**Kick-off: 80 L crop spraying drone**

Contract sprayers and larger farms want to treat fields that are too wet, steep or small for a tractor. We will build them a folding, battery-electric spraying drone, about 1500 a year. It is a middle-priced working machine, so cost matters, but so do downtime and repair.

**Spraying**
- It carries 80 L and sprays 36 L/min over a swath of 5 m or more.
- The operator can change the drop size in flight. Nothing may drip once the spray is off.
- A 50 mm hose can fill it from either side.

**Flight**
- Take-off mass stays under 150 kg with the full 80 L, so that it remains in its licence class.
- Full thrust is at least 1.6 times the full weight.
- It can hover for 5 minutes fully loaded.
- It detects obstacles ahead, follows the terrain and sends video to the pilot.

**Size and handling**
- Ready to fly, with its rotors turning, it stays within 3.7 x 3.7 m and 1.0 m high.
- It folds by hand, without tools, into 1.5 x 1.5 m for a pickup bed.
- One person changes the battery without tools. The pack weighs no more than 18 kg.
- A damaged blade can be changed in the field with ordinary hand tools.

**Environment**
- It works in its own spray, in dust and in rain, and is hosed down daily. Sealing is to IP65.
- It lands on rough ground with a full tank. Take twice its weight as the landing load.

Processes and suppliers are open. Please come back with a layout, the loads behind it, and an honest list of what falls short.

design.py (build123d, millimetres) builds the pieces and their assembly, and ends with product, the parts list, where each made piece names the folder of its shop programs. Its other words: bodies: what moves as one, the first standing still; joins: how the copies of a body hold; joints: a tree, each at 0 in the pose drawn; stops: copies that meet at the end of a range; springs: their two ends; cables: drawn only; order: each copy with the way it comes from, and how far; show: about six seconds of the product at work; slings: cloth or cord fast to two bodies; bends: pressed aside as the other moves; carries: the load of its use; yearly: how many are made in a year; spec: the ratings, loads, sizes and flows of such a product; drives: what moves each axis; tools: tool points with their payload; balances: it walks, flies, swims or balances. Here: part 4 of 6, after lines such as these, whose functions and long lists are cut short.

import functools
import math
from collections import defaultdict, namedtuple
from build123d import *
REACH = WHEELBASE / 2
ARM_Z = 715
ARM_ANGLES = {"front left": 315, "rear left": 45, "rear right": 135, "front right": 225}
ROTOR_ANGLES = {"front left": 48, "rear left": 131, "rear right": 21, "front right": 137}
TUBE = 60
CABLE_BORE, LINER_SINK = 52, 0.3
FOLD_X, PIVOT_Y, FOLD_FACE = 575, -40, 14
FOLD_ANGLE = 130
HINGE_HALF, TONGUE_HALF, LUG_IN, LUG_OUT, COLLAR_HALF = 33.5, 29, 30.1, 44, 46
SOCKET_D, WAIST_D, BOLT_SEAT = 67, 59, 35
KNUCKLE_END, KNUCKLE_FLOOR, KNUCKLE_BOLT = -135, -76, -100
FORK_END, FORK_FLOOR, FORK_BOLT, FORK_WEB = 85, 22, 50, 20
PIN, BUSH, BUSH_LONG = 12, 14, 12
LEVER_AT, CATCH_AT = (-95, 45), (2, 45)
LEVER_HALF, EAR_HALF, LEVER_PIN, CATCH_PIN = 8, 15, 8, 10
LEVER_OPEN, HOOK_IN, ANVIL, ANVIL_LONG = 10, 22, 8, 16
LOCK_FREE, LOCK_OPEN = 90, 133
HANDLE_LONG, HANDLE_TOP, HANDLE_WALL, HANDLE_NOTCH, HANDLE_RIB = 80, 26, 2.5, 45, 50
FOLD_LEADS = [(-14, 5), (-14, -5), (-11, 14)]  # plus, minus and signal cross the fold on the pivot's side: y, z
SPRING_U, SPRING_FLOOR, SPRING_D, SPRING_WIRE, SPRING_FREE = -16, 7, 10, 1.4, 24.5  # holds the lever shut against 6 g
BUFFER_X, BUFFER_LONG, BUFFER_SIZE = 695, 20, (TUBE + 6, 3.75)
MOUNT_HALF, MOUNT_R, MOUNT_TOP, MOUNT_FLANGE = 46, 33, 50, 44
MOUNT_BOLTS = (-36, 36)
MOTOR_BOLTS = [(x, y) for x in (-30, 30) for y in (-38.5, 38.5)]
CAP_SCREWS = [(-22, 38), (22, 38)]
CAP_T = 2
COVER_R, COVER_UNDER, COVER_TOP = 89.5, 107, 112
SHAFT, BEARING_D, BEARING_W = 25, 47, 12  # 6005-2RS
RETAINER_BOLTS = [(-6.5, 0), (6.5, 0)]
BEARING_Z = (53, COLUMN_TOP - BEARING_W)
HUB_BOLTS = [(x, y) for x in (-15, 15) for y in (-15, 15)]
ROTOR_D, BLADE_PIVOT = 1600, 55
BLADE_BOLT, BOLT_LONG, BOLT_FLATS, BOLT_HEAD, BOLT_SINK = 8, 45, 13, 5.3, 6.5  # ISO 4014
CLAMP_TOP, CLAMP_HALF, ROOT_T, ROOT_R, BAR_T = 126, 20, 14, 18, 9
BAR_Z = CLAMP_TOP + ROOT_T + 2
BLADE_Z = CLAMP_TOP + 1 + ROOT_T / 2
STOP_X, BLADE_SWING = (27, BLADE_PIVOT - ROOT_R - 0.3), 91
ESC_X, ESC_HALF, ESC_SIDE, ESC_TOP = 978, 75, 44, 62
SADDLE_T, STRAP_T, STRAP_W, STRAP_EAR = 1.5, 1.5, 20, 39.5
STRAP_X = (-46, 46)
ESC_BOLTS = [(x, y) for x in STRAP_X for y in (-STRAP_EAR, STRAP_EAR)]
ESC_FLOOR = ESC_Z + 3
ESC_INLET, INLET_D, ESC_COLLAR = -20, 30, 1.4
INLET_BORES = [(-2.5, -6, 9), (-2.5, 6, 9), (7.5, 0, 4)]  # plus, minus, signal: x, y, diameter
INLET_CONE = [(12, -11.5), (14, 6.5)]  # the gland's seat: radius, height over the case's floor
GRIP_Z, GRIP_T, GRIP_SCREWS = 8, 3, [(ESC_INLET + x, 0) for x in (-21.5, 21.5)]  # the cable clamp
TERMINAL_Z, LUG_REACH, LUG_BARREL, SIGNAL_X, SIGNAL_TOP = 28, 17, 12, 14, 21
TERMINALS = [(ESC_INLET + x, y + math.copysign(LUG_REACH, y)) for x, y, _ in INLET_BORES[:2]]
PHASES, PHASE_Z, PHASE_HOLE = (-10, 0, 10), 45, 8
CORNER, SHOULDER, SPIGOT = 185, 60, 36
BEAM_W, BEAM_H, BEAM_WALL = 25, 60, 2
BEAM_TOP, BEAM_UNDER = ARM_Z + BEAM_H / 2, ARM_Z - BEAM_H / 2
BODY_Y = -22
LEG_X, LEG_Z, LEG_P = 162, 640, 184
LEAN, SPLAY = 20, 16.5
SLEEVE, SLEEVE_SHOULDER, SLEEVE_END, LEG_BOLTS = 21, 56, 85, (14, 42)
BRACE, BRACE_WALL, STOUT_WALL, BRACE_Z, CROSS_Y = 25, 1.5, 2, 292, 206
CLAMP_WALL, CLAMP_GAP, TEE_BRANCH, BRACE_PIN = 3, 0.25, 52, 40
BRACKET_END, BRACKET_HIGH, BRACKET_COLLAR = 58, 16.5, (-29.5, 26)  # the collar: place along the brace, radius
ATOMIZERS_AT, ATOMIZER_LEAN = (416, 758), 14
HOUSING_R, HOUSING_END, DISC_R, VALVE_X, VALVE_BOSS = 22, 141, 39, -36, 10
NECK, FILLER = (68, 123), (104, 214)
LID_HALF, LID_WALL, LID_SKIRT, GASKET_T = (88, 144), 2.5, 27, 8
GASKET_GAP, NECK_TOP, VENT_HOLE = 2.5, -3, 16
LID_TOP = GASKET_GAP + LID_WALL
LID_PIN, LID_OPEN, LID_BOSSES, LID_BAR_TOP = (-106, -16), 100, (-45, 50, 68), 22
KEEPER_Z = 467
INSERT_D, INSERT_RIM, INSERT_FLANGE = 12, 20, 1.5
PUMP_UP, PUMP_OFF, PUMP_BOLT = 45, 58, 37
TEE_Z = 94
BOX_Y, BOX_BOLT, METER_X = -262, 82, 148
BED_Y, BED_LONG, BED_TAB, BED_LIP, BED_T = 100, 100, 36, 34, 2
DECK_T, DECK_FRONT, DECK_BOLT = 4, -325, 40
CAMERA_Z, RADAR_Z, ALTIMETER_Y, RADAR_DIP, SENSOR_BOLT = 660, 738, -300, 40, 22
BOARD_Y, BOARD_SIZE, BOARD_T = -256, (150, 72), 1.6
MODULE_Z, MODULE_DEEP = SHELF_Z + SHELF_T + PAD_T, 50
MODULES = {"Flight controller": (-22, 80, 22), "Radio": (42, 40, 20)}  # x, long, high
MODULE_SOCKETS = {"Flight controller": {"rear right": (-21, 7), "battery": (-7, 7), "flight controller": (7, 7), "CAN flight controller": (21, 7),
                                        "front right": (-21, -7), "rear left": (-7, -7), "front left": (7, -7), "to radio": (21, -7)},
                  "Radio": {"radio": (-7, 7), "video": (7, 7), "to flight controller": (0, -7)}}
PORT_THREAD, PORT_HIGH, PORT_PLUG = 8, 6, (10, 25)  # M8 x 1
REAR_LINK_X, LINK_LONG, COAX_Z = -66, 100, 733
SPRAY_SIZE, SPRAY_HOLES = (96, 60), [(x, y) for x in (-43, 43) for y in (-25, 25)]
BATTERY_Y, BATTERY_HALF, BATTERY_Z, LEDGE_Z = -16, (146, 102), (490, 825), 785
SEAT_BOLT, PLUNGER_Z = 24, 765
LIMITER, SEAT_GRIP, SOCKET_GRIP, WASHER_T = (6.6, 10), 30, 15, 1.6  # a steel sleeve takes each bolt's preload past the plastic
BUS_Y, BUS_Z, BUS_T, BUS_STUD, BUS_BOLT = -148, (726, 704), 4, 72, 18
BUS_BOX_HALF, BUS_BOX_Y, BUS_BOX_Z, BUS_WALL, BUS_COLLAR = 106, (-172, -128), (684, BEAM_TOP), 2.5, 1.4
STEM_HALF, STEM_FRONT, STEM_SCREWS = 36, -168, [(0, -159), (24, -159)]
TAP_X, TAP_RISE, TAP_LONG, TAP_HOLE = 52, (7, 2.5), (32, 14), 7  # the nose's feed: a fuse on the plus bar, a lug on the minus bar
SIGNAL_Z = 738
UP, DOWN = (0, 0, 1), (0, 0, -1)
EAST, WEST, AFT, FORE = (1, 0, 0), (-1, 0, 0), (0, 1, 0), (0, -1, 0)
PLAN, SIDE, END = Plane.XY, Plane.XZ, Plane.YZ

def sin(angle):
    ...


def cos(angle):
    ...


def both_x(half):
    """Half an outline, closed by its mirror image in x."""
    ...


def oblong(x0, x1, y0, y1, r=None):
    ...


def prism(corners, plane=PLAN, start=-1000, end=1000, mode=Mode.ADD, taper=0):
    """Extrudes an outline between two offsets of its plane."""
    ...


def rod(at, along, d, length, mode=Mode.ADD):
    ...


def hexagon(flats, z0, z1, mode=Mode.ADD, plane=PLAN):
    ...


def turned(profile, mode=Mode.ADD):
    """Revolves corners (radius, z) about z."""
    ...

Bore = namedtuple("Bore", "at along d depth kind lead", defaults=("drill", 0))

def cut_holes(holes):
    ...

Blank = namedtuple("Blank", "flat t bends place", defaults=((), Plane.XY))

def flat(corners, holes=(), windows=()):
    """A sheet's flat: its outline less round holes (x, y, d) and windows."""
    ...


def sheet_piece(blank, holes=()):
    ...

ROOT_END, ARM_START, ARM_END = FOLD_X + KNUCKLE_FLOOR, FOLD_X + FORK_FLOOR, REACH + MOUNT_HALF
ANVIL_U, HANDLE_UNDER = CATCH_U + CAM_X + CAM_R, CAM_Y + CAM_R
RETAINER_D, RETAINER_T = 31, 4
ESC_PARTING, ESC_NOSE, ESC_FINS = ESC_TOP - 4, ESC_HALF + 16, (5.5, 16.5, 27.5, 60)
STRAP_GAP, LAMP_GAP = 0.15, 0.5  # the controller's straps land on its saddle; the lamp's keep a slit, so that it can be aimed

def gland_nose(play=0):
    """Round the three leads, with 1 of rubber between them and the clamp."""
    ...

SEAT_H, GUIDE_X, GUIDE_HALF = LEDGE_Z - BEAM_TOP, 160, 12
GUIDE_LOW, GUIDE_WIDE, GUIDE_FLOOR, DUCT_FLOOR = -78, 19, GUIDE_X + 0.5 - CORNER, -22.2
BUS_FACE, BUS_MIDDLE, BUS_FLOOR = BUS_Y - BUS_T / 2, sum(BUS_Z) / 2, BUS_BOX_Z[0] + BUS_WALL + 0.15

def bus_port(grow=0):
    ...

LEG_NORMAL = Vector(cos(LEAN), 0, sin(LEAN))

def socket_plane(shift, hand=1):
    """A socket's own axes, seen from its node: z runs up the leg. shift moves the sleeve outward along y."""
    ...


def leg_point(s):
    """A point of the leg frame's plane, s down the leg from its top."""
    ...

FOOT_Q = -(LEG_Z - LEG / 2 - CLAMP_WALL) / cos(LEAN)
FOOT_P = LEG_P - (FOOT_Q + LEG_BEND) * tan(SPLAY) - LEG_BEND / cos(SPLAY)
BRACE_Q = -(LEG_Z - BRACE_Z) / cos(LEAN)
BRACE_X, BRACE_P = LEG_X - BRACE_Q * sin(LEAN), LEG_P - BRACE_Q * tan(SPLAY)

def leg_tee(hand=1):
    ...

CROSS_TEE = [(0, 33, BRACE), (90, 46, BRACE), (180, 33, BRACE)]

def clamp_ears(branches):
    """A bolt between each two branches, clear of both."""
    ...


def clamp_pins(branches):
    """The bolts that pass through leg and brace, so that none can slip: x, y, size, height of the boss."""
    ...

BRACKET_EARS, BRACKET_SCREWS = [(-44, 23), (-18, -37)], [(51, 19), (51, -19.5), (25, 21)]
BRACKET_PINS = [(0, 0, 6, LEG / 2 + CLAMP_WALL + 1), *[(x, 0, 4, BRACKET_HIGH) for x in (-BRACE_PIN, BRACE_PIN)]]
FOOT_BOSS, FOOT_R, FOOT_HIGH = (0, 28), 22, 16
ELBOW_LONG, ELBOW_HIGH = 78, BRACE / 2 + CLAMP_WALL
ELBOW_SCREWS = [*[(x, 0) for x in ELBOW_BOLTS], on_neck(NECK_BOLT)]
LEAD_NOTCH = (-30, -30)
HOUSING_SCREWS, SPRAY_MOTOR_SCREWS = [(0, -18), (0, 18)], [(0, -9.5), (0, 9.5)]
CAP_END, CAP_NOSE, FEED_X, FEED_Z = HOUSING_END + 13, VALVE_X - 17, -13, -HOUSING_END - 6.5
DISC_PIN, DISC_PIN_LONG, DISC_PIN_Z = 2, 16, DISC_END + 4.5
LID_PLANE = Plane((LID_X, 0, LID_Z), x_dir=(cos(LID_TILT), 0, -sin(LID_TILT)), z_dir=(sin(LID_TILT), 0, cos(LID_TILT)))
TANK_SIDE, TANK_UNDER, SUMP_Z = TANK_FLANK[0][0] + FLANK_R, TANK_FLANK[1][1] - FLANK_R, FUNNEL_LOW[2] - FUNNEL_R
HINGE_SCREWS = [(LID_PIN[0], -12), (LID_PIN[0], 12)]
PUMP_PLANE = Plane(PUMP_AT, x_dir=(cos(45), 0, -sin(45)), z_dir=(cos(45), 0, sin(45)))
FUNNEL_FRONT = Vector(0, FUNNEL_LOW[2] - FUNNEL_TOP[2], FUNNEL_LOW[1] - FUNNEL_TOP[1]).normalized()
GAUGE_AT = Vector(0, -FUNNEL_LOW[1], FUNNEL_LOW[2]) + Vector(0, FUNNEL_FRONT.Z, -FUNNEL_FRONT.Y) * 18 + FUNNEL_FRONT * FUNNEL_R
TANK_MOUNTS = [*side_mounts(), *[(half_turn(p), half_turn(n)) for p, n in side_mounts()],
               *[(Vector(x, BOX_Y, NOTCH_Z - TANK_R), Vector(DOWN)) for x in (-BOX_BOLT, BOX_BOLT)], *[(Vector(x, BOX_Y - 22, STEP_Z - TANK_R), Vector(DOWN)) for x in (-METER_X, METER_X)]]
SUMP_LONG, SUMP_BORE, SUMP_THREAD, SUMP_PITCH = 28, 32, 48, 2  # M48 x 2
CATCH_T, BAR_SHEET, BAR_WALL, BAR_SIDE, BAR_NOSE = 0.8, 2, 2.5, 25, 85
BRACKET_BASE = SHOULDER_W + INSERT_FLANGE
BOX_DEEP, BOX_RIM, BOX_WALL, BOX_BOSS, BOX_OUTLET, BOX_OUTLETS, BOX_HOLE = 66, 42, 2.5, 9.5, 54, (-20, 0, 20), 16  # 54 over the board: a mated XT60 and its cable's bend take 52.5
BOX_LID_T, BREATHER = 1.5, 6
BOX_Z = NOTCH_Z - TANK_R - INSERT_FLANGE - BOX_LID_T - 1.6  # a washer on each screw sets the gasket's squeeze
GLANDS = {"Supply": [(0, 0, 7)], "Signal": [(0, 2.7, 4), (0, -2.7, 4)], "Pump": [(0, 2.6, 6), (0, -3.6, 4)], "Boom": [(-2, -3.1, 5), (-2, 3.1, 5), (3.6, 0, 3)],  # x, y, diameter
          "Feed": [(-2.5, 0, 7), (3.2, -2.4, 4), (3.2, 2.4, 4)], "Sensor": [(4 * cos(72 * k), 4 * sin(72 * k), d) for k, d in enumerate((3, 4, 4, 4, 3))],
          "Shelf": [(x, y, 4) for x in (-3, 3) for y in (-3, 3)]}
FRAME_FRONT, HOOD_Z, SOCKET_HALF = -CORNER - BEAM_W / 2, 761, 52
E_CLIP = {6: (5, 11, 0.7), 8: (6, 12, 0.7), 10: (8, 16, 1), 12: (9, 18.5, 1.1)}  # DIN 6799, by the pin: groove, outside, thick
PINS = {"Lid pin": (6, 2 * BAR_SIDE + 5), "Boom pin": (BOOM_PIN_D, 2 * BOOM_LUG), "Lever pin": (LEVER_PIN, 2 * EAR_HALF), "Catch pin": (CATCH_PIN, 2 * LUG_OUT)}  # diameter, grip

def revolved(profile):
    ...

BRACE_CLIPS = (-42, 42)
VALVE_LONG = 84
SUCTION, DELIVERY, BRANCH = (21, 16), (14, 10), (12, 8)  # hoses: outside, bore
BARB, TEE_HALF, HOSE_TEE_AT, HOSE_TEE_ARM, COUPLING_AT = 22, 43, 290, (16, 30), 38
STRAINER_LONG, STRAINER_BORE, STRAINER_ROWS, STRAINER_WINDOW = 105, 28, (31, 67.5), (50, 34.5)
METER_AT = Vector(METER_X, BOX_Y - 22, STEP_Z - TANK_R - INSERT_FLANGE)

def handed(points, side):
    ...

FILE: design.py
def make_grommet(hole, long, bores, flange=1.5, lip=0, over=0.03):
    """Its flange lies on z = 0; the shank is a share over the hole, and a lip springs out behind a thin wall. bores: x, y, diameter."""
    r = hole * (1 + over) / 2
    with BuildPart() as part:
        turned([(0, 1.5), (hole / 2 + flange, 1.5), (hole / 2 + flange, 0), (r, 0), (r, -long), *[(r + lip, -long)] * (lip > 0), (r - 0.5, -long - 1), (0, -long - 1)])
        cut_holes([Bore((x, y, 1.5), DOWN, d, long + 2.5) for x, y, d in bores])
    return part.part


def make_gland(kind, wall=BOX_WALL, lip=0.5):
    """Slit, so that leads go in with their plugs on. The slit is shut"""
    return make_grommet(BOX_HOLE, wall, [(x, -y, d) for x, y, d in GLANDS[kind]], lip=lip, over=0.07)


def make_breather():
    return make_grommet(BREATHER, 3, [], flange=2.5, lip=0.4)


def make_vent():
    """Its beak is shut at rest."""
    r = VENT_HOLE * 0.515
    return revolved([(5, 4), (r + 2, 4), (r + 3, 0), (r, 0), (r, -LID_WALL), (r + 0.7, -LID_WALL), (r - 1, -LID_WALL - 2), (1.5, -16), (0, -16), (0, -14), (5, -LID_WALL - 1)])


def make_lamp_lens():
    return revolved([(0, 0), (5, 0), (5, -1), (3.2, -5.4), (2.2, -5.4), (2.2, -3.8), (0, -3.8)])


def make_fold_liner():
    """Rounds the mouth of a cable bore; the two stand back from the faces that meet."""
    r = CABLE_BORE / 2 - 0.05
    return revolved([(r, 0), (r - 0.15, -7.4), (r - 4, -7.4, 3.5), (r - 4, 0, 3.5)])


def make_inlet_bush():
    """Guards the cables, seats the gland, and pins the controller to its tube."""
    r, ((_, low), (_, top)) = INLET_D / 2, INLET_CONE
    return revolved([*INLET_CONE, (r + 1.5, top), (r + 1.5, 0), (r - 0.05, 0), (r - 0.05, low + 0.6), (r - 0.6, low)])


def make_inlet_gland():
    """As the clamp has driven it in. Gland and clamp go on the leads before their lugs are crimped."""
    (small, low), (large, top) = INLET_CONE
    with BuildPart() as part:
        turned([(0, low + 4), (small + 1, low + 4), (large + 0.55, top), (large + 0.55, GRIP_Z + 0.3), (0, GRIP_Z + 0.3)])
        prism(gland_nose(), PLAN, GRIP_Z, GRIP_Z + GRIP_T + 1)
        cut_holes([Bore((x, y, low), UP, d, GRIP_Z + GRIP_T + 1 - low) for x, y, d in INLET_BORES])
    return part.part


def make_level_gauge():
    return revolved([(0, -45), (7, -45), (7, -12), (8.6, -7), (8, -6), (8, 0), (11.5, 0), (11.5, 14), (7, 16), (7, 26), (0, 26)])


def make_filler_screen():
    x, y = (side / 2 - 1 for side in FILLER)
    with BuildPart() as part:
        prism(oblong(-x - 6, x + 6, -y - 6, y + 6, 18), PLAN, 0, 1)
        prism(oblong(-x, x, -y, y, 16), PLAN, -50, 0)
        prism(oblong(1.5 - x, x - 1.5, 1.5 - y, y - 1.5, 14.5), PLAN, -48.5, 1, Mode.SUBTRACT)
        with BuildSketch(PLAN.offset(-50)):
            with GridLocations(0, 12, 1, 15):
                Rectangle(72, 5)
        extrude(amount=2, mode=Mode.SUBTRACT)
    return part.part


PLUG_X, PLUG_Y, PLUG_Z = 20, -119, BEAM_TOP + SOCKET_GRIP  # the socket's open deck
PRONG_HALF, PRONG_T, PRONG_HIGH, SHROUD_GAP, POLE_SINK, POLE_LONG = 12, 4, 32, 2, 8, 28
DATA_D, DATA_HIGH, DATA_AT = 3, 20, [(x, PLUG_Y + y) for x in (-42, 42) for y in (-3.5, 3.5)]  # CAN high and low, ground, enable
POLE_Z = PLUG_Z + SHROUD_GAP + POLE_SINK
PLUG_SEAL_T = 3
HANDLE_Y, HANDLE_BOLT, HANDLE_FOOT = (-60, 72), 78, 6
HANDLE_SCREWS = [(x, y, BATTERY_Z[1]) for x in (-HANDLE_BOLT, HANDLE_BOLT) for y in HANDLE_Y]
FIN_PITCH, LEDGE_SEAM = 20.2, -80
FIN_SCREWS = [(x * FIN_PITCH, 10 - BATTERY_HALF[1], z) for x in (-5, 5) for z in (510, 665)]


def make_battery_case():
    """Its live contacts lie 8 deep behind slots that no finger enters. Each handle stands on the raised top, on two M6 inserts."""
    (x, y), (low, top), mouth = BATTERY_HALF, BATTERY_Z, PLUG_Z + SHROUD_GAP
    with BuildPart() as rib:  # its pointed end leads the pack into the seats
        prism(oblong(-GUIDE_X, GUIDE_X, -GUIDE_HALF, GUIDE_HALF, 3), PLAN, low + 10, LEDGE_Z)
        prism(both_x([(GUIDE_HALF - 7, low + 10), (GUIDE_HALF, low + 40), (GUIDE_HALF, LEDGE_Z)]), END, mode=Mode.INTERSECT)
        prism(both_x([(x, low + 10), (GUIDE_X, low + 40), (GUIDE_X, LEDGE_Z)]), SIDE, mode=Mode.INTERSECT)
    with BuildPart() as part:
        prism(oblong(-x, x, 10 - y, y, 12), PLAN, low, LEDGE_Z)
        for side in (1, -1):
            prism([(side * (x - 6), low), (side * x, low), (side * x, low + 10)], SIDE, mode=Mode.SUBTRACT)
            for v in (-62, -44, 36, 72):
                prism(oblong(side * x - 3, side * x + 3, v - 2.5, v + 2.5), PLAN, low, LEDGE_Z, Mode.SUBTRACT)
        add(rib.part)
        prism(both_x([(178, LEDGE_Z), (178, top - 12, 6), (160, top, 6)]), SIDE, -72, y - 10)
        prism(oblong(-HANDLE_BOLT - 22, HANDLE_BOLT + 22, 0, HANDLE_Y[1] + 20, 8), PLAN, LEDGE_Z, top)
        for side in (1, -1):
            prism(oblong(side * x, side * 180, LEDGE_SEAM - 1.5, LEDGE_SEAM + 1.5), PLAN, LEDGE_Z, top, Mode.SUBTRACT)
        prism(oblong(-x, x, 10 - y, y, 12), PLAN, LEDGE_Z, top - 8)
        prism(oblong(-50, 50, PLUG_Y - 10, -80, 4), PLAN, mouth, top - 8)
        for u in (-PLUG_X, PLUG_X):
            prism(oblong(u - PRONG_HALF - 2, u + PRONG_HALF + 2, PLUG_Y - 5, PLUG_Y + 5), PLAN, POLE_Z, POLE_Z + POLE_LONG, Mode.SUBTRACT)
            prism(oblong(u - PRONG_HALF - 0.5, u + PRONG_HALF + 0.5, PLUG_Y - PRONG_T / 2 - 0.5, PLUG_Y + PRONG_T / 2 + 0.5), PLAN, mouth, POLE_Z, Mode.SUBTRACT)
        for u, v in DATA_AT:
            rod((u, v, mouth), UP, DATA_D + 1, POLE_SINK, Mode.SUBTRACT)
            rod((u, v, POLE_Z), UP, DATA_D + 2, DATA_HIGH, Mode.SUBTRACT)
        cut_holes([*[Bore((side * GUIDE_X, 0, PLUNGER_Z), (-side, 0, 0), 9, 8, "pocket") for side in (1, -1)], *[Bore(p, DOWN, 6, 14, "pocket") for p in HANDLE_SCREWS],
                   *[Bore(p, (0, 1, 0), 4, 11, "pocket") for p in FIN_SCREWS]])
    return part.part


def plug_seal_blank():
    return Blank(flat(oblong(-49.5, 49.5, PLUG_Y - 9.5, PLUG_Y + 9.5, 4), windows=[oblong(-46, 46, PLUG_Y - 6, PLUG_Y + 6, 2)]), PLUG_SEAL_T)


def make_plug_seal():
    """Rings all the contacts. It hangs on the pack, so that the socket's deck still drains while the pack is out; the gap squeezes it by a third."""
    return sheet_piece(plug_seal_blank())


def make_battery_pole():
    """Takes 22 of a blade between its louvres. They aren't drawn"""
    with BuildPart() as part:
        prism(oblong(-PRONG_HALF - 2, PRONG_HALF + 2, -5, 5), PLAN, 0, POLE_LONG)
        prism(oblong(-PRONG_HALF - 0.5, PRONG_HALF + 0.5, -PRONG_T / 2, PRONG_T / 2), PLAN, 0, POLE_LONG - 4, Mode.SUBTRACT)
    return part.part


def make_data_pin():
    """Meets its contact 12 after the blades and leaves it 12 before them, so that the pack is switched on only when it is home."""
    r = DATA_D / 2
    return revolved([(0, -8), (r + 1, -8), (r + 1, -5), (r, -5), (r, DATA_HIGH - 1.5), (r - 1, DATA_HIGH), (0, DATA_HIGH)])


def make_battery_fins():
    x, y = BATTERY_HALF
    with BuildPart() as part:
        prism(oblong(12 - x, x - 12, 8 - y, 10 - y), PLAN, BATTERY_Z[0], ARM_Z - 30)
        with BuildSketch(PLAN.offset(BATTERY_Z[0])):
            with Locations((0, 3.5 - y)):
                with GridLocations(FIN_PITCH, 0, 14, 1):
                    Rectangle(9, 9)
        extrude(amount=ARM_Z - 30 - BATTERY_Z[0])
        cut_holes([Bore(p, (0, -1, 0), 4.5, 2) for p in FIN_SCREWS])
    return part.part


def make_battery_handle():
    with BuildPart() as part:
        prism(both_x([(42, 32, 40), (70, HANDLE_FOOT), (87, HANDLE_FOOT), (87, 0), (62, 0), (37, 23, 30)]), SIDE, -11, 11)
        cut_holes([Bore((x, 0, 0), UP, 6.6, HANDLE_FOOT) for x in (-HANDLE_BOLT, HANDLE_BOLT)])
    return part.part


CONTACT_BOLTS = [(side * BUS_BOLT, BUS_FACE, z) for side, z in zip((1, -1), BUS_Z)]
SOCKET_WALL, DATA_OUTLET = (-175, -149), (-27, 778)


def make_contact(k):
    """An upright blade, dead while the pack is out. It leads through the socket to the bolt of one bus bar, with about 100 mm2 all the way."""
    side, z, y, edge = (1, -1)[k], BUS_Z[k], BATTERY_Y + PLUG_Y, PLUG_X + PRONG_HALF + 2
    low, high, tip, half = BEAM_TOP + 3, BEAM_TOP + 13, PLUG_Z + PRONG_HIGH, PRONG_T / 2
    with BuildPart() as part:
        prism(oblong(side * (2 * PLUG_X - edge), side * edge, y - 5, y + 5), PLAN, low, high)
        prism([(y + u, w) for u, w in both_x([(half, high), (half, tip - 3), (half - 1, tip)])], END, side * (PLUG_X - PRONG_HALF), side * (PLUG_X + PRONG_HALF))
        prism([(y, high), (BUS_FACE - 16, high), (BUS_FACE - 16, z), (BUS_FACE - 6, z), (BUS_FACE - 6, low), (y, low)], END, side * (edge - 10), side * edge)
        prism(oblong(side * 10, side * edge, BUS_FACE - 16, BUS_FACE), PLAN, z - 7, z + 7)
        cut_holes([Bore(CONTACT_BOLTS[k], (0, -1, 0), 6, 15, "pocket")])
    return part.part


def make_battery_socket():
    """Moulded round its blades and pins. Spray runs off its open deck. Its wall closes the canopy's back, and the data lead leaves it on the dry side."""
    contacts = [*map(make_contact, (0, 1)), *[Pos(x, BATTERY_Y + y, PLUG_Z) * make_data_pin() for x, y in DATA_AT]]
    with BuildPart() as part:
        prism(oblong(-SOCKET_HALF, SOCKET_HALF, FRAME_FRONT, BATTERY_Y + PLUG_Y + 11, 4), PLAN, BEAM_TOP, PLUG_Z)
        prism(oblong(-SOCKET_HALF, SOCKET_HALF, *SOCKET_WALL, 4), PLAN, PLUG_Z, LEDGE_Z + 5)
        prism(oblong(-STEM_HALF, STEM_HALF, STEM_FRONT, BUS_FACE), PLAN, BUS_FLOOR, BEAM_TOP)
        add(contacts, mode=Mode.SUBTRACT)
        cut_holes([*[Bore((x, -CORNER, PLUG_Z), DOWN, LIMITER[1] + 0.2, SOCKET_GRIP) for x in (-DECK_BOLT, DECK_BOLT)], *[Bore((x, y, BUS_FLOOR), UP, 4, 10, "pocket") for x, y in STEM_SCREWS],
                   *[Bore((x, BUS_FACE, z), (0, -1, 0), 6, 15, "pocket") for x in (-BUS_BOLT, BUS_BOLT) for z in BUS_Z]])
    return part.part


def make_feed_end(k):
    """A ring tag with an insulated fuse (0), or a plain lug (1)."""
    start, d = ((7, 10), (5, 5))[k]
    with BuildPart() as part:
        prism(oblong(-4, start + 1, -4, 4, 2), PLAN, 0, 1)
        prism(oblong(start, start + 1, -2, 2), PLAN, 0, TAP_RISE[k])
        rod((start, 0, TAP_RISE[k]), (1, 0, 0), d - 0.2, TAP_LONG[k] - start)
        rod((0, 0, 0), UP, 4.3, 1, Mode.SUBTRACT)
    return part.part


def make_bus_gland():
    """Slit, so that four cores go in with their lugs on. The slits are shut"""
    with BuildPart() as part:
        prism(bus_port(1.5), PLAN, 0, 1.5)
        prism(bus_port(0.5), PLAN, -BUS_WALL, 0)
        prism(bus_port(1), PLAN, -BUS_WALL - 1, -BUS_WALL)
        cut_holes([Bore((side * (BUS_T / 2 + LUG_RISE), z - BUS_MIDDLE, 1.5), DOWN, 9, BUS_WALL + 2.5) for side in (1, -1) for z in BUS_Z])
    return part.part


LUG_END, LUG_RISE = 24, 4.5


def make_cable_lug():
    with BuildPart() as part:
        prism(oblong(-7, 12, -6, 6, 3), PLAN, 0, 2)
        rod((10.5, 0, LUG_RISE), (1, 0, 0), 8.5, LUG_END - 10.5)
        rod((0, 0, 0), UP, 6.4, 2, Mode.SUBTRACT)
    return part.part


PLUNGER_STROKE, PLUNGER_LONG = 8, 30


def make_plunger_body():
    with BuildPart() as part:
        rod((0, 0, 0), DOWN, 12, PLUNGER_LONG)
        hexagon(17, 0, 8)
        turned([(0, 8), (2.05, 8), (2.05, PLUNGER_STROKE + 10 - PLUNGER_LONG), (4.03, PLUNGER_STROKE + 10 - PLUNGER_LONG), (4.03, -PLUNGER_LONG), (0, -PLUNGER_LONG)], Mode.SUBTRACT)
    return part.part


def make_plunger_pin():
    tip = GUIDE_X - 6 - CORNER - BEAM_W / 2
    return revolved([(0, tip), (3.2, tip), (4, tip + 0.8), (4, 10 - PLUNGER_LONG), (2, 10 - PLUNGER_LONG), (2, 8), (7, 8), (7, 16), (12.5, 19), (12.5, 25), (0, 27)])


def make_antenna():
    return revolved([(0, -8), (3, -8), (3, 0), (17, 0), (17, 12), (16, 13), (16, 67, 4), (0, 67)])


def make_link_antenna():
    return revolved([(0, 8), (2, 8), (2, 0), (6, 0), (6, 20), (4.5, 24), (4.5, LINK_LONG, 3), (0, LINK_LONG)])


def make_front_radar():
    with BuildPart() as part:
        prism(oblong(-36, 36, -28, 28, 5), PLAN, 0, 18)
        cut_holes([Bore((x, 0, 0), UP, 4, 9, "pocket") for x in (-SENSOR_BOLT, SENSOR_BOLT)])
    return part.part


def make_camera():
    with BuildPart() as part:
        prism(oblong(-37, 37, -24, 18, 5), PLAN, 0, 20, taper=3)
        prism(oblong(-28, 28, 6, 13, 2), PLAN, 18, 20, Mode.SUBTRACT)
        rod((0, -9, 16), UP, 20, 4, Mode.SUBTRACT)
        rod((0, -9, 16), UP, 13, 5)
        for x, y in oblong(-32, 32, -19, 13):
            rod((x, y, 20), UP, 4, 1)
        cut_holes([Bore((x, 0, 0), UP, 4, 9, "pocket") for x in (-SENSOR_BOLT, SENSOR_BOLT)])
    return part.part


def make_altimeter():
    """Its flat face looks 40 degrees under the horizon, over the tank's nose, which would come into view at 66."""
    top, down = Vector(-36, 0), Vector(sin(RADAR_DIP), -cos(RADAR_DIP))
    low, back = top + down * 65, Vector(cos(RADAR_DIP), sin(RADAR_DIP)) * 14
    with BuildPart() as part:
        prism([(top.X, 0), (top.X + 14 / cos(RADAR_DIP), 0), (low.X + back.X, low.Y + back.Y, 3), (low.X, low.Y, 3)], END, -36, 36)
        prism([(-22, 0), (18, 0), (18, -14, 4), (2, -30)], END, -28, 28)
        cut_holes([Bore((x, 0, 0), DOWN, 4, 9, "pocket") for x in (-SENSOR_BOLT, SENSOR_BOLT)])
    return part.part


PORTS = {name: Vector(MODULES[module][0] + x, BOARD_Y + y, MODULE_Z + MODULES[module][2]) for module, sockets in MODULE_SOCKETS.items() for name, (x, y) in sockets.items()}


def make_module(name):
    """A sealed box with its sockets on top, where nothing stands in a hand's way once the canopy is off."""
    _, length, high = MODULES[name]
    with BuildPart() as part:
        prism(oblong(-length / 2, length / 2, -MODULE_DEEP / 2, MODULE_DEEP / 2, 4), PLAN, 0, high)
        for x, y in MODULE_SOCKETS[name].values():
            rod((x, y, high), UP, PORT_THREAD, PORT_HIGH)
    return part.part


def make_module_plug():
    (d, long), r = PORT_PLUG, PORT_THREAD / 2
    return revolved([(r, 0), (d / 2, 0), (d / 2, long - 8), (3, long), (0, long), (0, PORT_HIGH + 1), (r, PORT_HIGH + 1)])


# ---------------------------------------------------------------- fitting
places, bodies, joins, joints, stops, springs, cables, drives, bends, slings, feeds = defaultdict(list), defaultdict(list, frame=[]), [], [], [], [], [], [], [], [], []
FLIP = Rot(180, 0, 0)


def facing(at, up, x=None):
    return Plane(at, x_dir=x, z_dir=up).location


class Bench:
    """Where a group is built, in its own coordinates: notes each copy's place and body, and the order of the steps."""

    def __init__(self, at=Location(), body="frame", steps=None):
        self.at, self.body, self.steps = at, body, [] if steps is None else steps

    def on(self, place=Location(), body=None):
        return Bench(self.at * place, body or self.body, self.steps)

    def aside(self, place=Location(), body=None):
        return Bench(self.at * place, body or self.body)

    def point(self, p):
        return [round(v, 4) for v in (self.at * Pos(Vector(p))).position]

    def way(self, v):
        return [round(u, 6) for u in (self.at * Pos(Vector(v).normalized())).position - self.at.position]

    def copy(self, piece, place=Location(), body=None):
        places[piece].append(self.at * place)
        bodies[body or self.body].append(f"{piece}-{len(places[piece])}")
        return bodies[body or self.body][-1]

    def step(self, names, come=UP, travel=150, **more):
        self.steps.append({"put": list(names), "from": self.way(come), "travel": travel, **more})
        return names

    def put(self, piece, *where, come=UP, travel=150, fast=None, **more):
        """One step for all its copies; fast joins them to a copy that is there: (copy, kind)."""
        names = self.step([self.copy(piece, place) for place in where or [Location()]], come, travel, **more)
        joins.extend([name, *fast] for name in names if fast)
        return names[0] if len(names) == 1 else names

    def screw(self, piece, points, up=UP, grip=None):
        """Screws with their heads on the points; with a grip, each has a lock nut."""
        d, length = (float(v) for v in piece.split()[-1].lstrip("M").split("x"))
        names = self.put(piece, *[facing(p, up) for p in points], come=up, travel=length + 3)
        if grip:
            self.put(f"Lock nut M{d:g}", *[facing(Vector(p) - Vector(up).normalized() * grip, -Vector(up)) for p in points], come=-Vector(up), travel=length - grip + 2)
        return names

    def join(self, name, group, come=UP, travel=300, **more):
        self.steps.append({"group": name, "steps": group.steps})
        self.step([f"@{name}"], come, travel, **more)

    def joint(self, name, moves, at, axis, kind="hinge", **more):
        joints.append({"name": name, "type": kind, "on": self.body, "moves": moves, "at": self.point(at), "axis": self.way(axis), **more})

    def via(self, *points):
        return [[self.body, self.point(p), self.way(v)] for p, v in points]


def cable(d, through, finish="black rubber"):
    cables.append({"d": d, "finish": finish, "through": through})


def level(points, z):
    return [(x, y, z) for x, y in points]


def fit_clamp(bench, outer, inner, branches):
    bench.put(inner, Rot(0, 180, 0), come=DOWN, travel=60)
    bench.put(outer, travel=60)
    bench.screw("Button screw M5x14", level(clamp_ears(branches), CLAMP_GAP + CLAMP_WALL), UP, 2 * (CLAMP_GAP + CLAMP_WALL))


def pin_clamp(bench, branches, small="Button screw M4x40"):
    for x, y, d, high in clamp_pins(branches):
        bench.screw({6: "Screw M6x50", 4: small}[d], [(x, y, high)], UP, 2 * high)


def fit_bracket(bench, aft):
    bench.put(f"Boom bracket {'BA'[aft > 0]}", Rot(0, 180, 0), come=DOWN, travel=60)
    bench.put(f"Boom bracket {'AB'[aft > 0]}", travel=60)
    bench.screw("Button screw M5x14", [(aft * x, y, CLAMP_GAP + CLAMP_WALL) for x, y in BRACKET_EARS], UP, 2 * (CLAMP_GAP + CLAMP_WALL))
    bench.screw("Button screw M4x40", [(aft * x, y, BRACKET_HIGH) for x, y, *_ in (*BRACKET_SCREWS, *BRACKET_PINS[1:])], UP, 2 * BRACKET_HIGH)
    bench.screw("Screw M6x50", [(0, 0, BRACKET_PINS[0][3])], UP, 2 * BRACKET_PINS[0][3])


def bolt_plastic(bench, limiter, screw, points, high, under):
    """The washers land on the limiters, which stand on the beam."""
    bench.put(limiter, *map(Pos, level(points, 0)), travel=high + 35)
    bench.put("Washer M6", *map(Pos, level(points, high)), travel=35)
    bench.screw(screw, level(points, high + WASHER_T), UP, high + WASHER_T + under)


def fit_pin(bench, piece, head, up, aside):
    """A clevis pin with its head at head, and an E-clip that comes from aside."""
    d, grip = PINS[piece]
    pin = bench.put(piece, facing(head, up), come=up, travel=grip + 10)
    bench.put(f"E-clip {E_CLIP[d][0]}", facing(Vector(head) - Vector(up) * (grip + 0.32), -Vector(up), -Vector(aside)), come=aside, travel=15)
    return pin


def fit_hose(bench, piece, size, *ends):
    """Each end is the copy whose barb takes it, and the place of its clamp."""
    hose = bench.put(piece, in_place="threaded")  # laid along its way and pushed on its barbs; its clamps are slid on first and pinched last
    for fitting, place in ends:
        joins.append([hose, fitting, "press"])
        Bench(place, next(body for body, names in bodies.items() if fitting in names), bench.steps).put(f"Ear clamp {size[0]}", in_place="threaded", fast=(hose, "clamp"))
    return hose


def fit_motor(mount, name):
    rotor, motor = f"{name} rotor", mount.aside()
    base = motor.put("Motor base")
    for z, come in ((BEARING_Z[1], UP), (BEARING_Z[0], DOWN)):
        rings = motor.step([motor.copy("Bearing outer ring", Pos(0, 0, z)), motor.copy("Bearing inner ring", Pos(0, 0, z), rotor)], come, 40)
        joins.append([rings[0], base, "glue"])
        if come == UP:
            motor.on(body=rotor).put("Bearing spacer", Pos(0, 0, BEARING_Z[0] + BEARING_W), come=DOWN, travel=60)
    stator = motor.put("Stator", fast=(base, "glue"), travel=60)
    hub = motor.on(Rot(0, 0, ROTOR_ANGLES[name] - ARM_ANGLES[name]), rotor)
    hub.put("Motor shaft", travel=80)
    hub.put("Shaft retainer", Pos(0, 0, BEARING_Z[0] - RETAINER_T), come=DOWN, travel=30)
    hub.screw("Screw M6x16", level(RETAINER_BOLTS, BEARING_Z[0] - RETAINER_T), DOWN)
    bell = hub.aside()
    band = bell.put("Rotor ring")
    magnets = bell.put("Magnets", come=DOWN, travel=60, fast=(band, "glue"))
    bell.put("Motor cover", travel=30, fast=(band, "glue"))
    hub.join(f"{name} bell", bell, UP, 80)
    head = hub.aside()
    head.put("Blade clamp")
    head.put("Blade bolt", *[Pos(x, 0, COVER_TOP + BOLT_SINK) * FLIP for x in (BLADE_PIVOT, -BLADE_PIVOT)], come=DOWN, travel=55)
    hub.join(f"{name} rotor head", head, UP, 30)
    hub.screw("Screw M6x20", level(HUB_BOLTS, CLAMP_TOP - 6))
    mount.join(f"{name} motor", motor, UP, 60)
    mount.screw("Screw M6x16", level(MOTOR_BOLTS, MOUNT_TOP - 8), DOWN)
    mount.joint(rotor, rotor, (0, 0, BEARING_Z[1]), (0, 0, rotor_hand(name)))
    drives.append({"joint": rotor, "by": [stator, magnets], "rated": 30, "peak": 60, "speed": 13200, "brake": False})


def rotor_hand(name):
    return 1 if name in ("front right", "rear left") else -1


def fit_blades(shop, name):
    hub = shop.on(Rot(0, 0, ARM_ANGLES[name]) * Pos(REACH, 0, ARM_Z) * Rot(0, 0, ROTOR_ANGLES[name] - ARM_ANGLES[name]), f"{name} rotor")
    pivots, clamp = [(BLADE_PIVOT, 0), (-BLADE_PIVOT, 0)], f"Blade clamp-{list(ARM_ANGLES).index(name) + 1}"
    hub.put("Blade sleeve", *map(Pos, level(pivots, CLAMP_TOP)), travel=45)
    hub.put("Blade washer", *map(Pos, level(pivots, CLAMP_TOP)), travel=45)
    for k, at in enumerate(level(pivots, BLADE_Z)):
        joint = f"{name} blade {k + 1}"
        blade = hub.on(body=joint).put("Blade CCW" if rotor_hand(name) > 0 else "Blade CW", Pos(at) * Rot(0, 0, 180 * k), travel=50)
        hub.joint(joint, joint, at, UP, range=[-BLADE_SWING, BLADE_SWING])  # a blade swings freely, and spinning pulls it straight
        stops.extend({"joint": joint, "at": end, "between": [blade, clamp]} for end in (-BLADE_SWING, BLADE_SWING))
    hub.put("Blade washer", *map(Pos, level(pivots, BAR_Z - 1)), travel=30)
    hub.put("Blade bar", Pos(0, 0, BAR_Z), travel=30)
    hub.put("Washer M8", *map(Pos, level(pivots, BAR_Z + BAR_T)), travel=15)
    hub.put("Lock nut M8", *map(Pos, level(pivots, BAR_Z + BAR_T + WASHER_T)), travel=15)  # 15 N m: draws the bar down on the sleeves


def stowed(name):
    """The rotor turned across its arm, with both blades laid inboard."""
    turn = (ARM_ANGLES[name] - ROTOR_ANGLES[name]) % 180 - 90
    side = 1 if (ROTOR_ANGLES[name] + turn - ARM_ANGLES[name]) % 360 == 90 else -1
    return {f"{name} rotor": turn * rotor_hand(name), f"{name} blade 1": 90 * side, f"{name} blade 2": -90 * side}


def fit_controller(esc, name):
    unit = esc.aside()
    case = unit.put("Controller case")
    unit.put("Phase grommet", *[facing((ESC_NOSE, y, PHASE_Z), EAST) for y in PHASES], come=EAST, travel=25, fast=(case, "press"))
    bush = unit.put("Inlet bush", Pos(ESC_INLET, 0, ESC_FLOOR), travel=50, fast=(case, "glue"))
    stage = unit.put("Power stage", Pos(0, 0, ESC_FLOOR), travel=50, fast=(case, "glue"))
    esc.put("Controller saddle", Pos(0, 0, TUBE / 2), travel=60)
    esc.join(f"{name} controller", unit, UP, 60)
    esc.put("Controller strap", *[Pos(x, 0, 0) for x in STRAP_X], come=DOWN, travel=80)
    esc.screw("Button screw M4x12", level(ESC_BOLTS, TUBE / 2 - STRAP_GAP - STRAP_T), DOWN)
    floor = esc.on(Pos(0, 0, ESC_FLOOR))
    floor.put("Inlet gland", Pos(ESC_INLET, 0), travel=50, fast=(bush, "press"))
    floor.put("Cable clamp", Pos(ESC_INLET, 0, GRIP_Z), travel=40)
    floor.screw("Button screw M4x8", level(GRIP_SCREWS, GRIP_Z + GRIP_T))
    floor.put("Angled lug", *[Pos(x, y, TERMINAL_Z) * Rot(0, 0, math.copysign(90, -y)) for x, y in TERMINALS], travel=20)
    floor.screw("Screw M6x12", level(TERMINALS, TERMINAL_Z + 2))
    floor.put("Controller plug", Pos(SIGNAL_X, 0), travel=30, fast=(stage, "snap"))
    esc.put("Controller gasket", Pos(0, 0, ESC_TOP), travel=20)  # once the phase leads are in their terminals
    esc.put("Controller lid", Pos(0, 0, ESC_TOP + ESC_COLLAR), travel=30)
    esc.screw("Button screw M4x12", level(ESC_BOLTS, ESC_TOP + ESC_COLLAR + 2.5))
    for y in PHASES:
        lead = esc.via(((63, y, PHASE_Z), EAST), ((ESC_HALF + 20, y, PHASE_Z), EAST), ((REACH - ESC_X - 86, y, 39), EAST), ((REACH - ESC_X - 65, y, 62), UP))
        cable(6, lead)

def fit_arm(shop, name, root):
    fixed, arm = shop.on(Rot(0, 0, ARM_ANGLES[name]) * Pos(0, 0, ARM_Z)), f"{name} arm"
    hinge, latch, lock = fixed.on(Pos(FOLD_X, 0, 0)), f"{name} latch", f"{name} lock"
    half = hinge.aside()
    knuckle = half.put("Knuckle")
    for come in (UP, DOWN):
        half.put("Fold bush", facing((0, PIVOT_Y, come[2] * TONGUE_HALF), come), come=come, travel=20, fast=(knuckle, "press"))
    half.put("Fold liner", facing((FOLD_FACE - LINER_SINK, 0, 0), EAST), come=EAST, travel=20, fast=(knuckle, "glue"))
    hinge.join(f"{name} knuckle", half, EAST, 100)
    joins.append([knuckle, root, "glue"])
    hinge.screw("Screw M6x80", [(KNUCKLE_BOLT, 0, BOLT_SEAT)], UP, 2 * BOLT_SEAT)

    outer = fixed.aside(body=arm)
    tube = outer.put("Arm tube", Pos(ARM_START, 0, 0))
    buffer = outer.put("Latch buffer", Pos(BUFFER_X, 0, 0), come=WEST, travel=130, fast=(tube, "press"))
    fork = outer.put("Fork", Pos(FOLD_X, 0, 0), come=WEST, travel=90, fast=(tube, "glue"))
    outer.put("Fold liner", facing((FOLD_X + FOLD_FACE + LINER_SINK, 0, 0), WEST), come=WEST, travel=70, fast=(fork, "glue"))
    outer.screw("Screw M6x80", [(FOLD_X + FORK_BOLT, 0, BOLT_SEAT)], UP, 2 * BOLT_SEAT)
    mount = outer.on(Pos(REACH, 0, 0))
    mount.put("Motor mount", come=EAST, travel=110, fast=(tube, "glue"))
    mount.screw("Screw M6x80", [(x, 0, -MOUNT_R) for x in MOUNT_BOLTS], DOWN)
    fit_motor(mount, name)
    mount.put("Mount cap", Pos(MOUNT_HALF, 0, 0), come=EAST, travel=60)
    mount.screw("Button screw M4x10", [(MOUNT_HALF + CAP_T, y, z) for y, z in CAP_SCREWS], EAST)
    fit_controller(outer.on(Pos(ESC_X, 0, 0)), name)
    fixed.join(f"{name} outer arm", outer, EAST, 220)
    moving = hinge.on(body=arm)
    moving.put("Fold pin", Pos(0, PIVOT_Y, -0.3 - LUG_OUT), travel=110)
    moving.put(f"E-clip {E_CLIP[PIN][0]}", facing((0, PIVOT_Y, -0.32 - LUG_OUT), DOWN, AFT), come=FORE, travel=20)
    catch = moving.on(Pos(*CATCH_AT))
    pivot = hinge.on(Pos(*LEVER_AT))
    seat, floor = Vector(SPRING_U, HINGE_HALF - LEVER_AT[1]), Vector(SPRING_U, SPRING_FLOOR)
    handle = catch.on(body=lock).put("Latch handle", come=AFT, travel=40)
    fit_pin(catch, "Catch pin", (0, 0, LUG_OUT), UP, AFT)
    hook = pivot.aside(body=latch)
    lever = hook.put("Latch lever")
    spring = hook.on(body="frame").put("Latch spring", facing(seat, AFT), come=FORE, travel=40)
    anvil = hook.screw(f"Set screw M{ANVIL}x{ANVIL_LONG}", [(ANVIL_U + ANVIL_LONG, 0, 0)], EAST)  # flat point; set so that the handle shuts with 40 N
    swing = {"at": catch.point((HANDLE_RIB - 4, -9, 0)), "axis": catch.way(DOWN), "angle": HOOK_IN}  # toe first under the handle's rib, then down on the knuckle
    pivot.join(f"{name} hook", hook, (-cos(HOOK_IN), sin(HOOK_IN), 0), 160, turn=swing)
    fit_pin(pivot, "Lever pin", (0, 0, EAR_HALF), UP, AFT)
    springs.append({"copy": spring, "from": ["frame", pivot.point(seat)], "to": [latch, pivot.point(floor)]})
    catch.joint(lock, lock, (0, 0, 0), UP, range=[0, LOCK_OPEN], holds_by=[handle, anvil])
    stops.extend({"joint": lock, "at": end, "between": [handle, other]} for end, other in ((0, buffer), (LOCK_OPEN, lever)))
    pivot.joint(latch, latch, (0, 0, 0), UP, range=[0, LEVER_OPEN], after={lock: LOCK_FREE})
    stops.extend({"joint": latch, "at": end, "between": [lever, knuckle]} for end in (0, LEVER_OPEN))
    neighbour = list(ARM_ANGLES)[list(ARM_ANGLES).index(name) - 1]
    fixed.joint(f"{name} fold", arm, (FOLD_X, PIVOT_Y, 0), DOWN, range=[0, FOLD_ANGLE], after={**stowed(name), **stowed(neighbour), lock: LOCK_FREE, latch: LEVER_OPEN}, holds_by=[anvil, handle])
    stops.extend({"joint": f"{name} fold", "at": end, "between": [fork, knuckle]} for end in (0, FOLD_ANGLE))
    wire_arm(shop, fixed, outer, name)


def slack(start):
    """Two loose turns inside the arm tube. They hold 130 mm, of which folding draws out 65."""
    r, pitch = 19, 78
    return [((FOLD_X + 115 + pitch * a / 360, r * cos(start + a), r * sin(start + a)), (pitch / math.tau / r, -sin(start + a), cos(start + a))) for a in range(0, 721, 90)]


def from_port(name, toward, bend=15):
    """A lead's way up out of its plug on the flight controller or the radio, and over toward a place in plan."""
    top = PORTS[name] + Vector(0, 0, PORT_PLUG[1])
    way = Vector(toward[0] - top.X, toward[1] - top.Y).normalized()
    return [(top, UP), (top + (way + Vector(UP)) * bend, way)]


def past_battery(side, z, d):
    """Along a side beam, through the duct of its seat."""
    return [((side * (CORNER - BEAM_W / 2 - d / 2 - 0.2), BATTERY_Y + y, z), AFT) for y in (-60, -GUIDE_WIDE, GUIDE_WIDE, 50)]


def wire_arm(shop, fixed, outer, name):
    """Fine-stranded silicone leads. From knuckle to fork they share a braided sleeve, which pushes them back as the arm opens; it isn't drawn"""
    side, front = (1 if "left" in name else -1), "front" in name
    inlet, lane = ESC_X + ESC_INLET, 6 * front
    starts = []
    for z in BUS_Z:
        y = BUS_Y + (BUS_T / 2 + LUG_RISE) * (-1 if front else 1)
        start = [((side * x, y, z), (side, 0, 0)) for x in (BUS_STUD + LUG_END, BUS_BOX_HALF + 4)]
        starts.append(start + ([] if front else [*past_battery(side, z, 9), ((side * 157, 112, z), AFT)]))
    if side > 0:
        start = [*from_port(name, (12 + lane, -215), 21), ((22 + lane, -198 - lane, 814), (1, 0.7, -0.5)), ((60 + lane, -186 - lane, 772), (0.7, 0.3, -1))]
    else:
        start = [*from_port(name, (-56 - 2 * lane, -215)), ((-60 - 1.5 * lane, -200, 778), (-0.2, 0.4, -1))]
    start += [((side * (80 + lane), -170, 751), (side * 0.8, 1, 0)), ((side * 118, -137 - 1.5 * lane, 748 + lane / 3), (side, 0.7 * (not front), -0.5))]
    starts.append(start + ([] if front else [*past_battery(side, SIGNAL_Z, 4), ((side * 152, 122, 724), (0, 1, -0.2))]))
    plug, arch = Vector(ESC_X + SIGNAL_X, 0, ESC_FLOOR + SIGNAL_TOP), (SIGNAL_X - ESC_INLET - INLET_BORES[2][0]) / 2
    ends = [*[[((inlet + u, v, ESC_FLOOR + TERMINAL_Z - LUG_BARREL), UP)] for u, v, _ in INLET_BORES[:2]], [(plug - Vector(2 * arch, 0), UP), (plug + Vector(-arch, 0, arch), EAST), (plug, DOWN)]]
    throats = [(-9 * side, 8), (-9 * side, -8), (9 * side, 0)]
    for start, end, throat, (y, z), turn, (u, v, d), colour in zip(starts, ends, throats, FOLD_LEADS, (150, 240, 70), INLET_BORES, ("red rubber", "black rubber", "black rubber")):
        root = fixed.via(*[((x, *throat), EAST) for x in (240, 290)], *[((FOLD_X + x, y, z), EAST) for x in (-150, -25)])
        rise = [((inlet + u - 30, v + 2 * math.copysign(4, u or v), -5), EAST), ((inlet + u, v, 24), UP), *end]
        cable(d, shop.via(*start) + root + outer.via(*[((FOLD_X + x, y, z), EAST) for x in (40, 62)], *slack(turn), *rise), colour)


def fit_lid(tank, name):
    top = tank.on(LID_PLANE.location)
    shell = "Tank-1"
    top.put("Filler screen", Pos(0, 0, NECK_TOP), travel=80, fast=(shell, "rests"))
    bracket = top.put("Lid bracket", travel=60)
    top.screw("Button screw M6x16", level(HINGE_SCREWS, BRACKET_BASE + BAR_SHEET))
    tank.screw("Screw M6x12", [(TANK_SIDE + INSERT_FLANGE, 0, KEEPER_Z)], EAST)
    keeper = bodies["frame"][-1]
    lid = top.aside(body=name)
    cap = lid.put("Lid")
    lid.put("Lid gasket", Pos(0, 0, GASKET_GAP - GASKET_T), come=DOWN, travel=50, fast=(cap, "press"))
    lid.put("Vent", Pos(0, 0, LID_TOP), travel=25, fast=(cap, "press"))
    bar = lid.put("Lid bar", travel=60)
    catch = lid.put("Lid catch", travel=120)
    lid.screw("Tapping screw 4.2x13", [(u, 0, LID_BAR_TOP + CATCH_T * (u > 0)) for u in LID_BOSSES])
    top.join(name, lid, UP, 120)
    fit_pin(top, "Lid pin", (LID_PIN[0], -BAR_SIDE - 2.5, LID_PIN[1]), FORE, WEST)
    top.joint(name, name, (LID_PIN[0], 0, LID_PIN[1]), FORE, range=[0, LID_OPEN], holds_by=[catch, keeper])
    stops.append({"joint": name, "at": LID_OPEN, "between": [bar, bracket]})
    bends.append([catch, keeper])


def fit_tank(shop):
    tank = shop.on(Pos(0, BODY_Y, 0))
    shell = tank.put("Tank")
    tank.put("Sump boss", Pos(0, 0, SUMP_Z), come=DOWN, travel=40, fast=(shell, "weld"))  # spin weld
    for p, n in TANK_MOUNTS:
        tank.put("Tank insert", facing(p, n), come=n, travel=25, fast=(shell, "weld"))
    tank.put("Belly guard", come=DOWN, travel=200)
    seal = tank.put("Gauge grommet", facing(GAUGE_AT, FUNNEL_FRONT), come=FUNNEL_FRONT, travel=20, fast=(shell, "press"))
    tank.put("Level gauge", facing(GAUGE_AT + FUNNEL_FRONT * 1.5, FUNNEL_FRONT), come=FUNNEL_FRONT, travel=60, fast=(seal, "press"))
    tank.put("Sump seal", Pos(0, 0, SUMP_Z - SUMP_LONG - 0.25), come=DOWN, travel=20)
    tee, *_ = tank.step([tank.copy(piece, Pos(0, 0, TEE_Z)) for piece in ("Sump tee", "Sump nut", "Drain cap", "Sump strainer")], DOWN, STRAINER_LONG + 5)
    box = tank.aside(Pos(0, BOX_Y, BOX_Z) * FLIP)
    cup = box.put("Spray box")
    for side, front in ((1, "Supply"), (-1, "Signal")):
        for kind, y in zip((front, "Pump", "Boom"), BOX_OUTLETS):
            box.put(f"{kind} gland", Pos(side * BOX_OUTLET, -y, BOX_DEEP) * Rot(0, 0, 180 * (kind == "Boom" and side < 0)), travel=10, fast=(cup, "press"))
    box.put("Breather", Pos(0, 0, BOX_DEEP), travel=10, fast=(cup, "press"))
    seat = BOX_DEEP - BOX_WALL - BOX_BOSS
    box.put("Spray board", Pos(0, 0, seat) * FLIP, come=DOWN, travel=60)
    box.screw("Tapping screw 3x10", level(SPRAY_HOLES, seat - BOARD_T), DOWN)
    box.put("Box gasket", Pos(0, 0, 0.45) * FLIP, come=DOWN, travel=10, fast=(cup, "glue"))
    box.put("Washer M6", *[Pos(x, 0, 0) * FLIP for x in (-BOX_BOLT, BOX_BOLT)], come=DOWN, travel=10)
    box.put("Box lid", Pos(0, 0, -1.6) * FLIP, come=DOWN, travel=20)
    tank.join("spray box", box, DOWN, 80)
    tank.screw("Button screw M6x16", [(x, BOX_Y, BOX_Z - 3) for x in (-BOX_BOLT, BOX_BOLT)], DOWN)
    meters = [*handed([METER_AT], 1), *handed([METER_AT], -1)]
    tank.put("Flowmeter", *map(Pos, meters), come=DOWN, travel=60)
    tank.screw("Button screw M6x16", [(x, y, z - 4) for x, y, z in meters], DOWN)
    for name, turn in (("left", 0), ("right", 180)):
        half = tank.on(Rot(0, 0, turn))
        pump, joint = half.on(PUMP_PLANE.location), f"{name} pump"
        unit = pump.step([pump.copy("Pump case"), pump.copy("Pump rotor", body=joint)], EAST, 100)
        pump.screw("Button screw M6x20", [(4 - PUMP_OFF, y, PUMP_UP) for y in (-PUMP_BOLT, PUMP_BOLT)], EAST)
        pump.joint(joint, joint, (0, 0, 36), UP)
        drives.append({"joint": joint, "by": unit, "rated": 0.25, "peak": 0.5, "speed": 48000})
        fit_hose(half, "Suction hose", SUCTION, (tee, half.at * facing((TEE_HALF + 9, 0, TEE_Z), EAST, DOWN)), (unit[0], pump.at * Pos(0, 0, -9) * Rot(0, 0, 90)))
        fit_lid(half, f"{name} lid")


LEG_PLANE = Plane((LEG_X, 0, LEG_Z), x_dir=AFT, z_dir=LEG_NORMAL)


def fit_gear(shop, name, rear):
    """One side's leg frame with all that it carries; rear is the sign of p at its rear leg."""
    side = shop.aside(Pos(0, BODY_Y, 0) * Rot(0, 0, 90 - 90 * rear))
    gear = side.on(LEG_PLANE.location)
    gear.put("Leg frame")
    for end in (1, -1):
        socket = f"{'Rear' if end == rear else 'Front'} {name} socket"
        place = Pos(rear * CORNER, end * rear * CORNER, ARM_Z) * Rot(0, 0, 90 - 90 * end * rear) * socket_plane(end * rear * BODY_Y, end).location
        gear.put(socket, gear.at.inverse() * place, come=(-end * sin(SPLAY), cos(SPLAY), 0), travel=110)
        gear.screw("Screw M6x50", [(end * leg_point(s)[0], leg_point(s)[1], SLEEVE) for s in LEG_BOLTS], UP, 2 * SLEEVE)
        foot = gear.on(Pos(end * FOOT_P, FOOT_Q))
        foot.put("Foot", Rot(0, 180, 0), come=DOWN, travel=40)
        foot.put("Foot", travel=40)
        foot.screw("Button screw M5x40", [(*FOOT_BOSS, FOOT_HIGH)], UP, 2 * FOOT_HIGH)
    rail = side.aside(Pos(BRACE_X, 0, BRACE_Z))
    brace = rail.put("Side brace", Rot(0, 0, 90))
    for end, y in zip((-1, 1), BRACE_CLIPS):
        rail.put("Hose clip", Pos(0, y) * Rot(0, 0, 90), come=(0, end, 0), travel=240, fast=(brace, "clamp"))
        rail.put("Tank saddle", facing((0, end * BED_Y, 0), FORE, EAST), come=(0, end, 0), travel=230, fast=(brace, "glue"))
    for end in (rear, -rear):
        if name == "left":
            rail.put("Cross brace", Pos(-BRACE_X, end * CROSS_Y), come=WEST, travel=40)
        fit_clamp(rail.on(Pos(0, end * CROSS_Y) * Rot(0, 0, 90)), "Cross tee", "Cross tee", CROSS_TEE)
    side.join(f"{name} brace", rail, WEST, 100)
    for end in (1, -1):
        tee = gear.on(Pos(end * BRACE_P, BRACE_Q))
        if end == rear:
            side.put("Hinge block", Pos(BRACE_X, end * BRACE_P, BRACE_Z) * facing((0, 0, 0), (0, 0, -end), (0, end, 0)), come=(0, end, 0), travel=40)
            fit_bracket(tee, end)
        else:
            fit_clamp(tee, f"Leg tee {'AB'[end > 0]}", f"Leg tee {'BA'[end > 0]}", leg_tee(-end))
            pin_clamp(tee, leg_tee(-end))
    shop.join(f"{name} gear", side, (rear, 0, 0), 900)
    for end in (1, -1):
        pin_clamp(shop.on(rail.at * Pos(0, end * CROSS_Y) * Rot(0, 0, 90) * Rot(0, 180, 0)), CROSS_TEE, "Screw M4x40")
    shop.on(Pos(0, BODY_Y, 0)).screw("Button screw M6x16", [(rear * (BRACE_X - BED_TAB), y, TANK_UNDER - INSERT_FLANGE - BED_T) for y in (-BED_Y, BED_Y)], DOWN)


def fit_atomizer(boom, name):
    joint, unit = f"{name} atomizer", boom.aside(Rot(0, -ATOMIZER_LEAN, 0))
    unit.put("Atomizer cap")
    motor = unit.step([unit.copy("Spray motor", Pos(0, 0, -HOUSING_END)), unit.copy("Spray rotor", Pos(0, 0, -HOUSING_END), joint)], UP, 60)
    unit.screw("Screw M3x16", level(SPRAY_MOTOR_SCREWS, 3 - CAP_END), DOWN)
    valve = unit.put("Valve", Pos(VALVE_X, 0, -HOUSING_END), travel=30)
    unit.put("Set screw M8x8", facing((CAP_NOSE, 0, FEED_Z), WEST), come=WEST, travel=14)  # plugs the drilling, with thread sealant
    unit.put("Atomizer housing", travel=100)
    unit.screw("Screw M3x16", level(HOUSING_SCREWS, 3 - CAP_END), DOWN)
    disc = unit.on(body=joint)
    hub = disc.put("Spray disc", come=DOWN, travel=30)
    pin = disc.put("Disc pin", facing((-DISC_PIN_LONG / 2, 0, DISC_PIN_Z), EAST), come=EAST, travel=22, fast=(motor[1], "press"))
    joins.append([pin, hub, "press"])
    feeds.append(unit.point((FEED_X, 0, 1 - CAP_END)))
    unit.joint(joint, joint, (0, 0, -HOUSING_END), UP)
    drives.append({"joint": joint, "by": motor, "rated": 0.06, "peak": 0.12, "speed": 90000})
    shell = boom.on(Rot(90, 0, 0))
    back = shell.put("Elbow B", Rot(0, 180, 0), come=DOWN, travel=40)
    shell.put("Lead sleeve", facing(LEAD_NOTCH, EAST), travel=30, fast=(back, "glue"))  # set in sealant
    boom.join(joint, unit, FORE, 80)
    shell.put("Elbow A", travel=40)
    shell.screw("Button screw M4x40", level(ELBOW_SCREWS, ELBOW_HIGH), UP, 2 * ELBOW_HIGH)
    return unit, (valve, unit.at * Pos(VALVE_X, 0, VALVE_LONG - HOUSING_END - 6.5) * Rot(0, 0, 180))
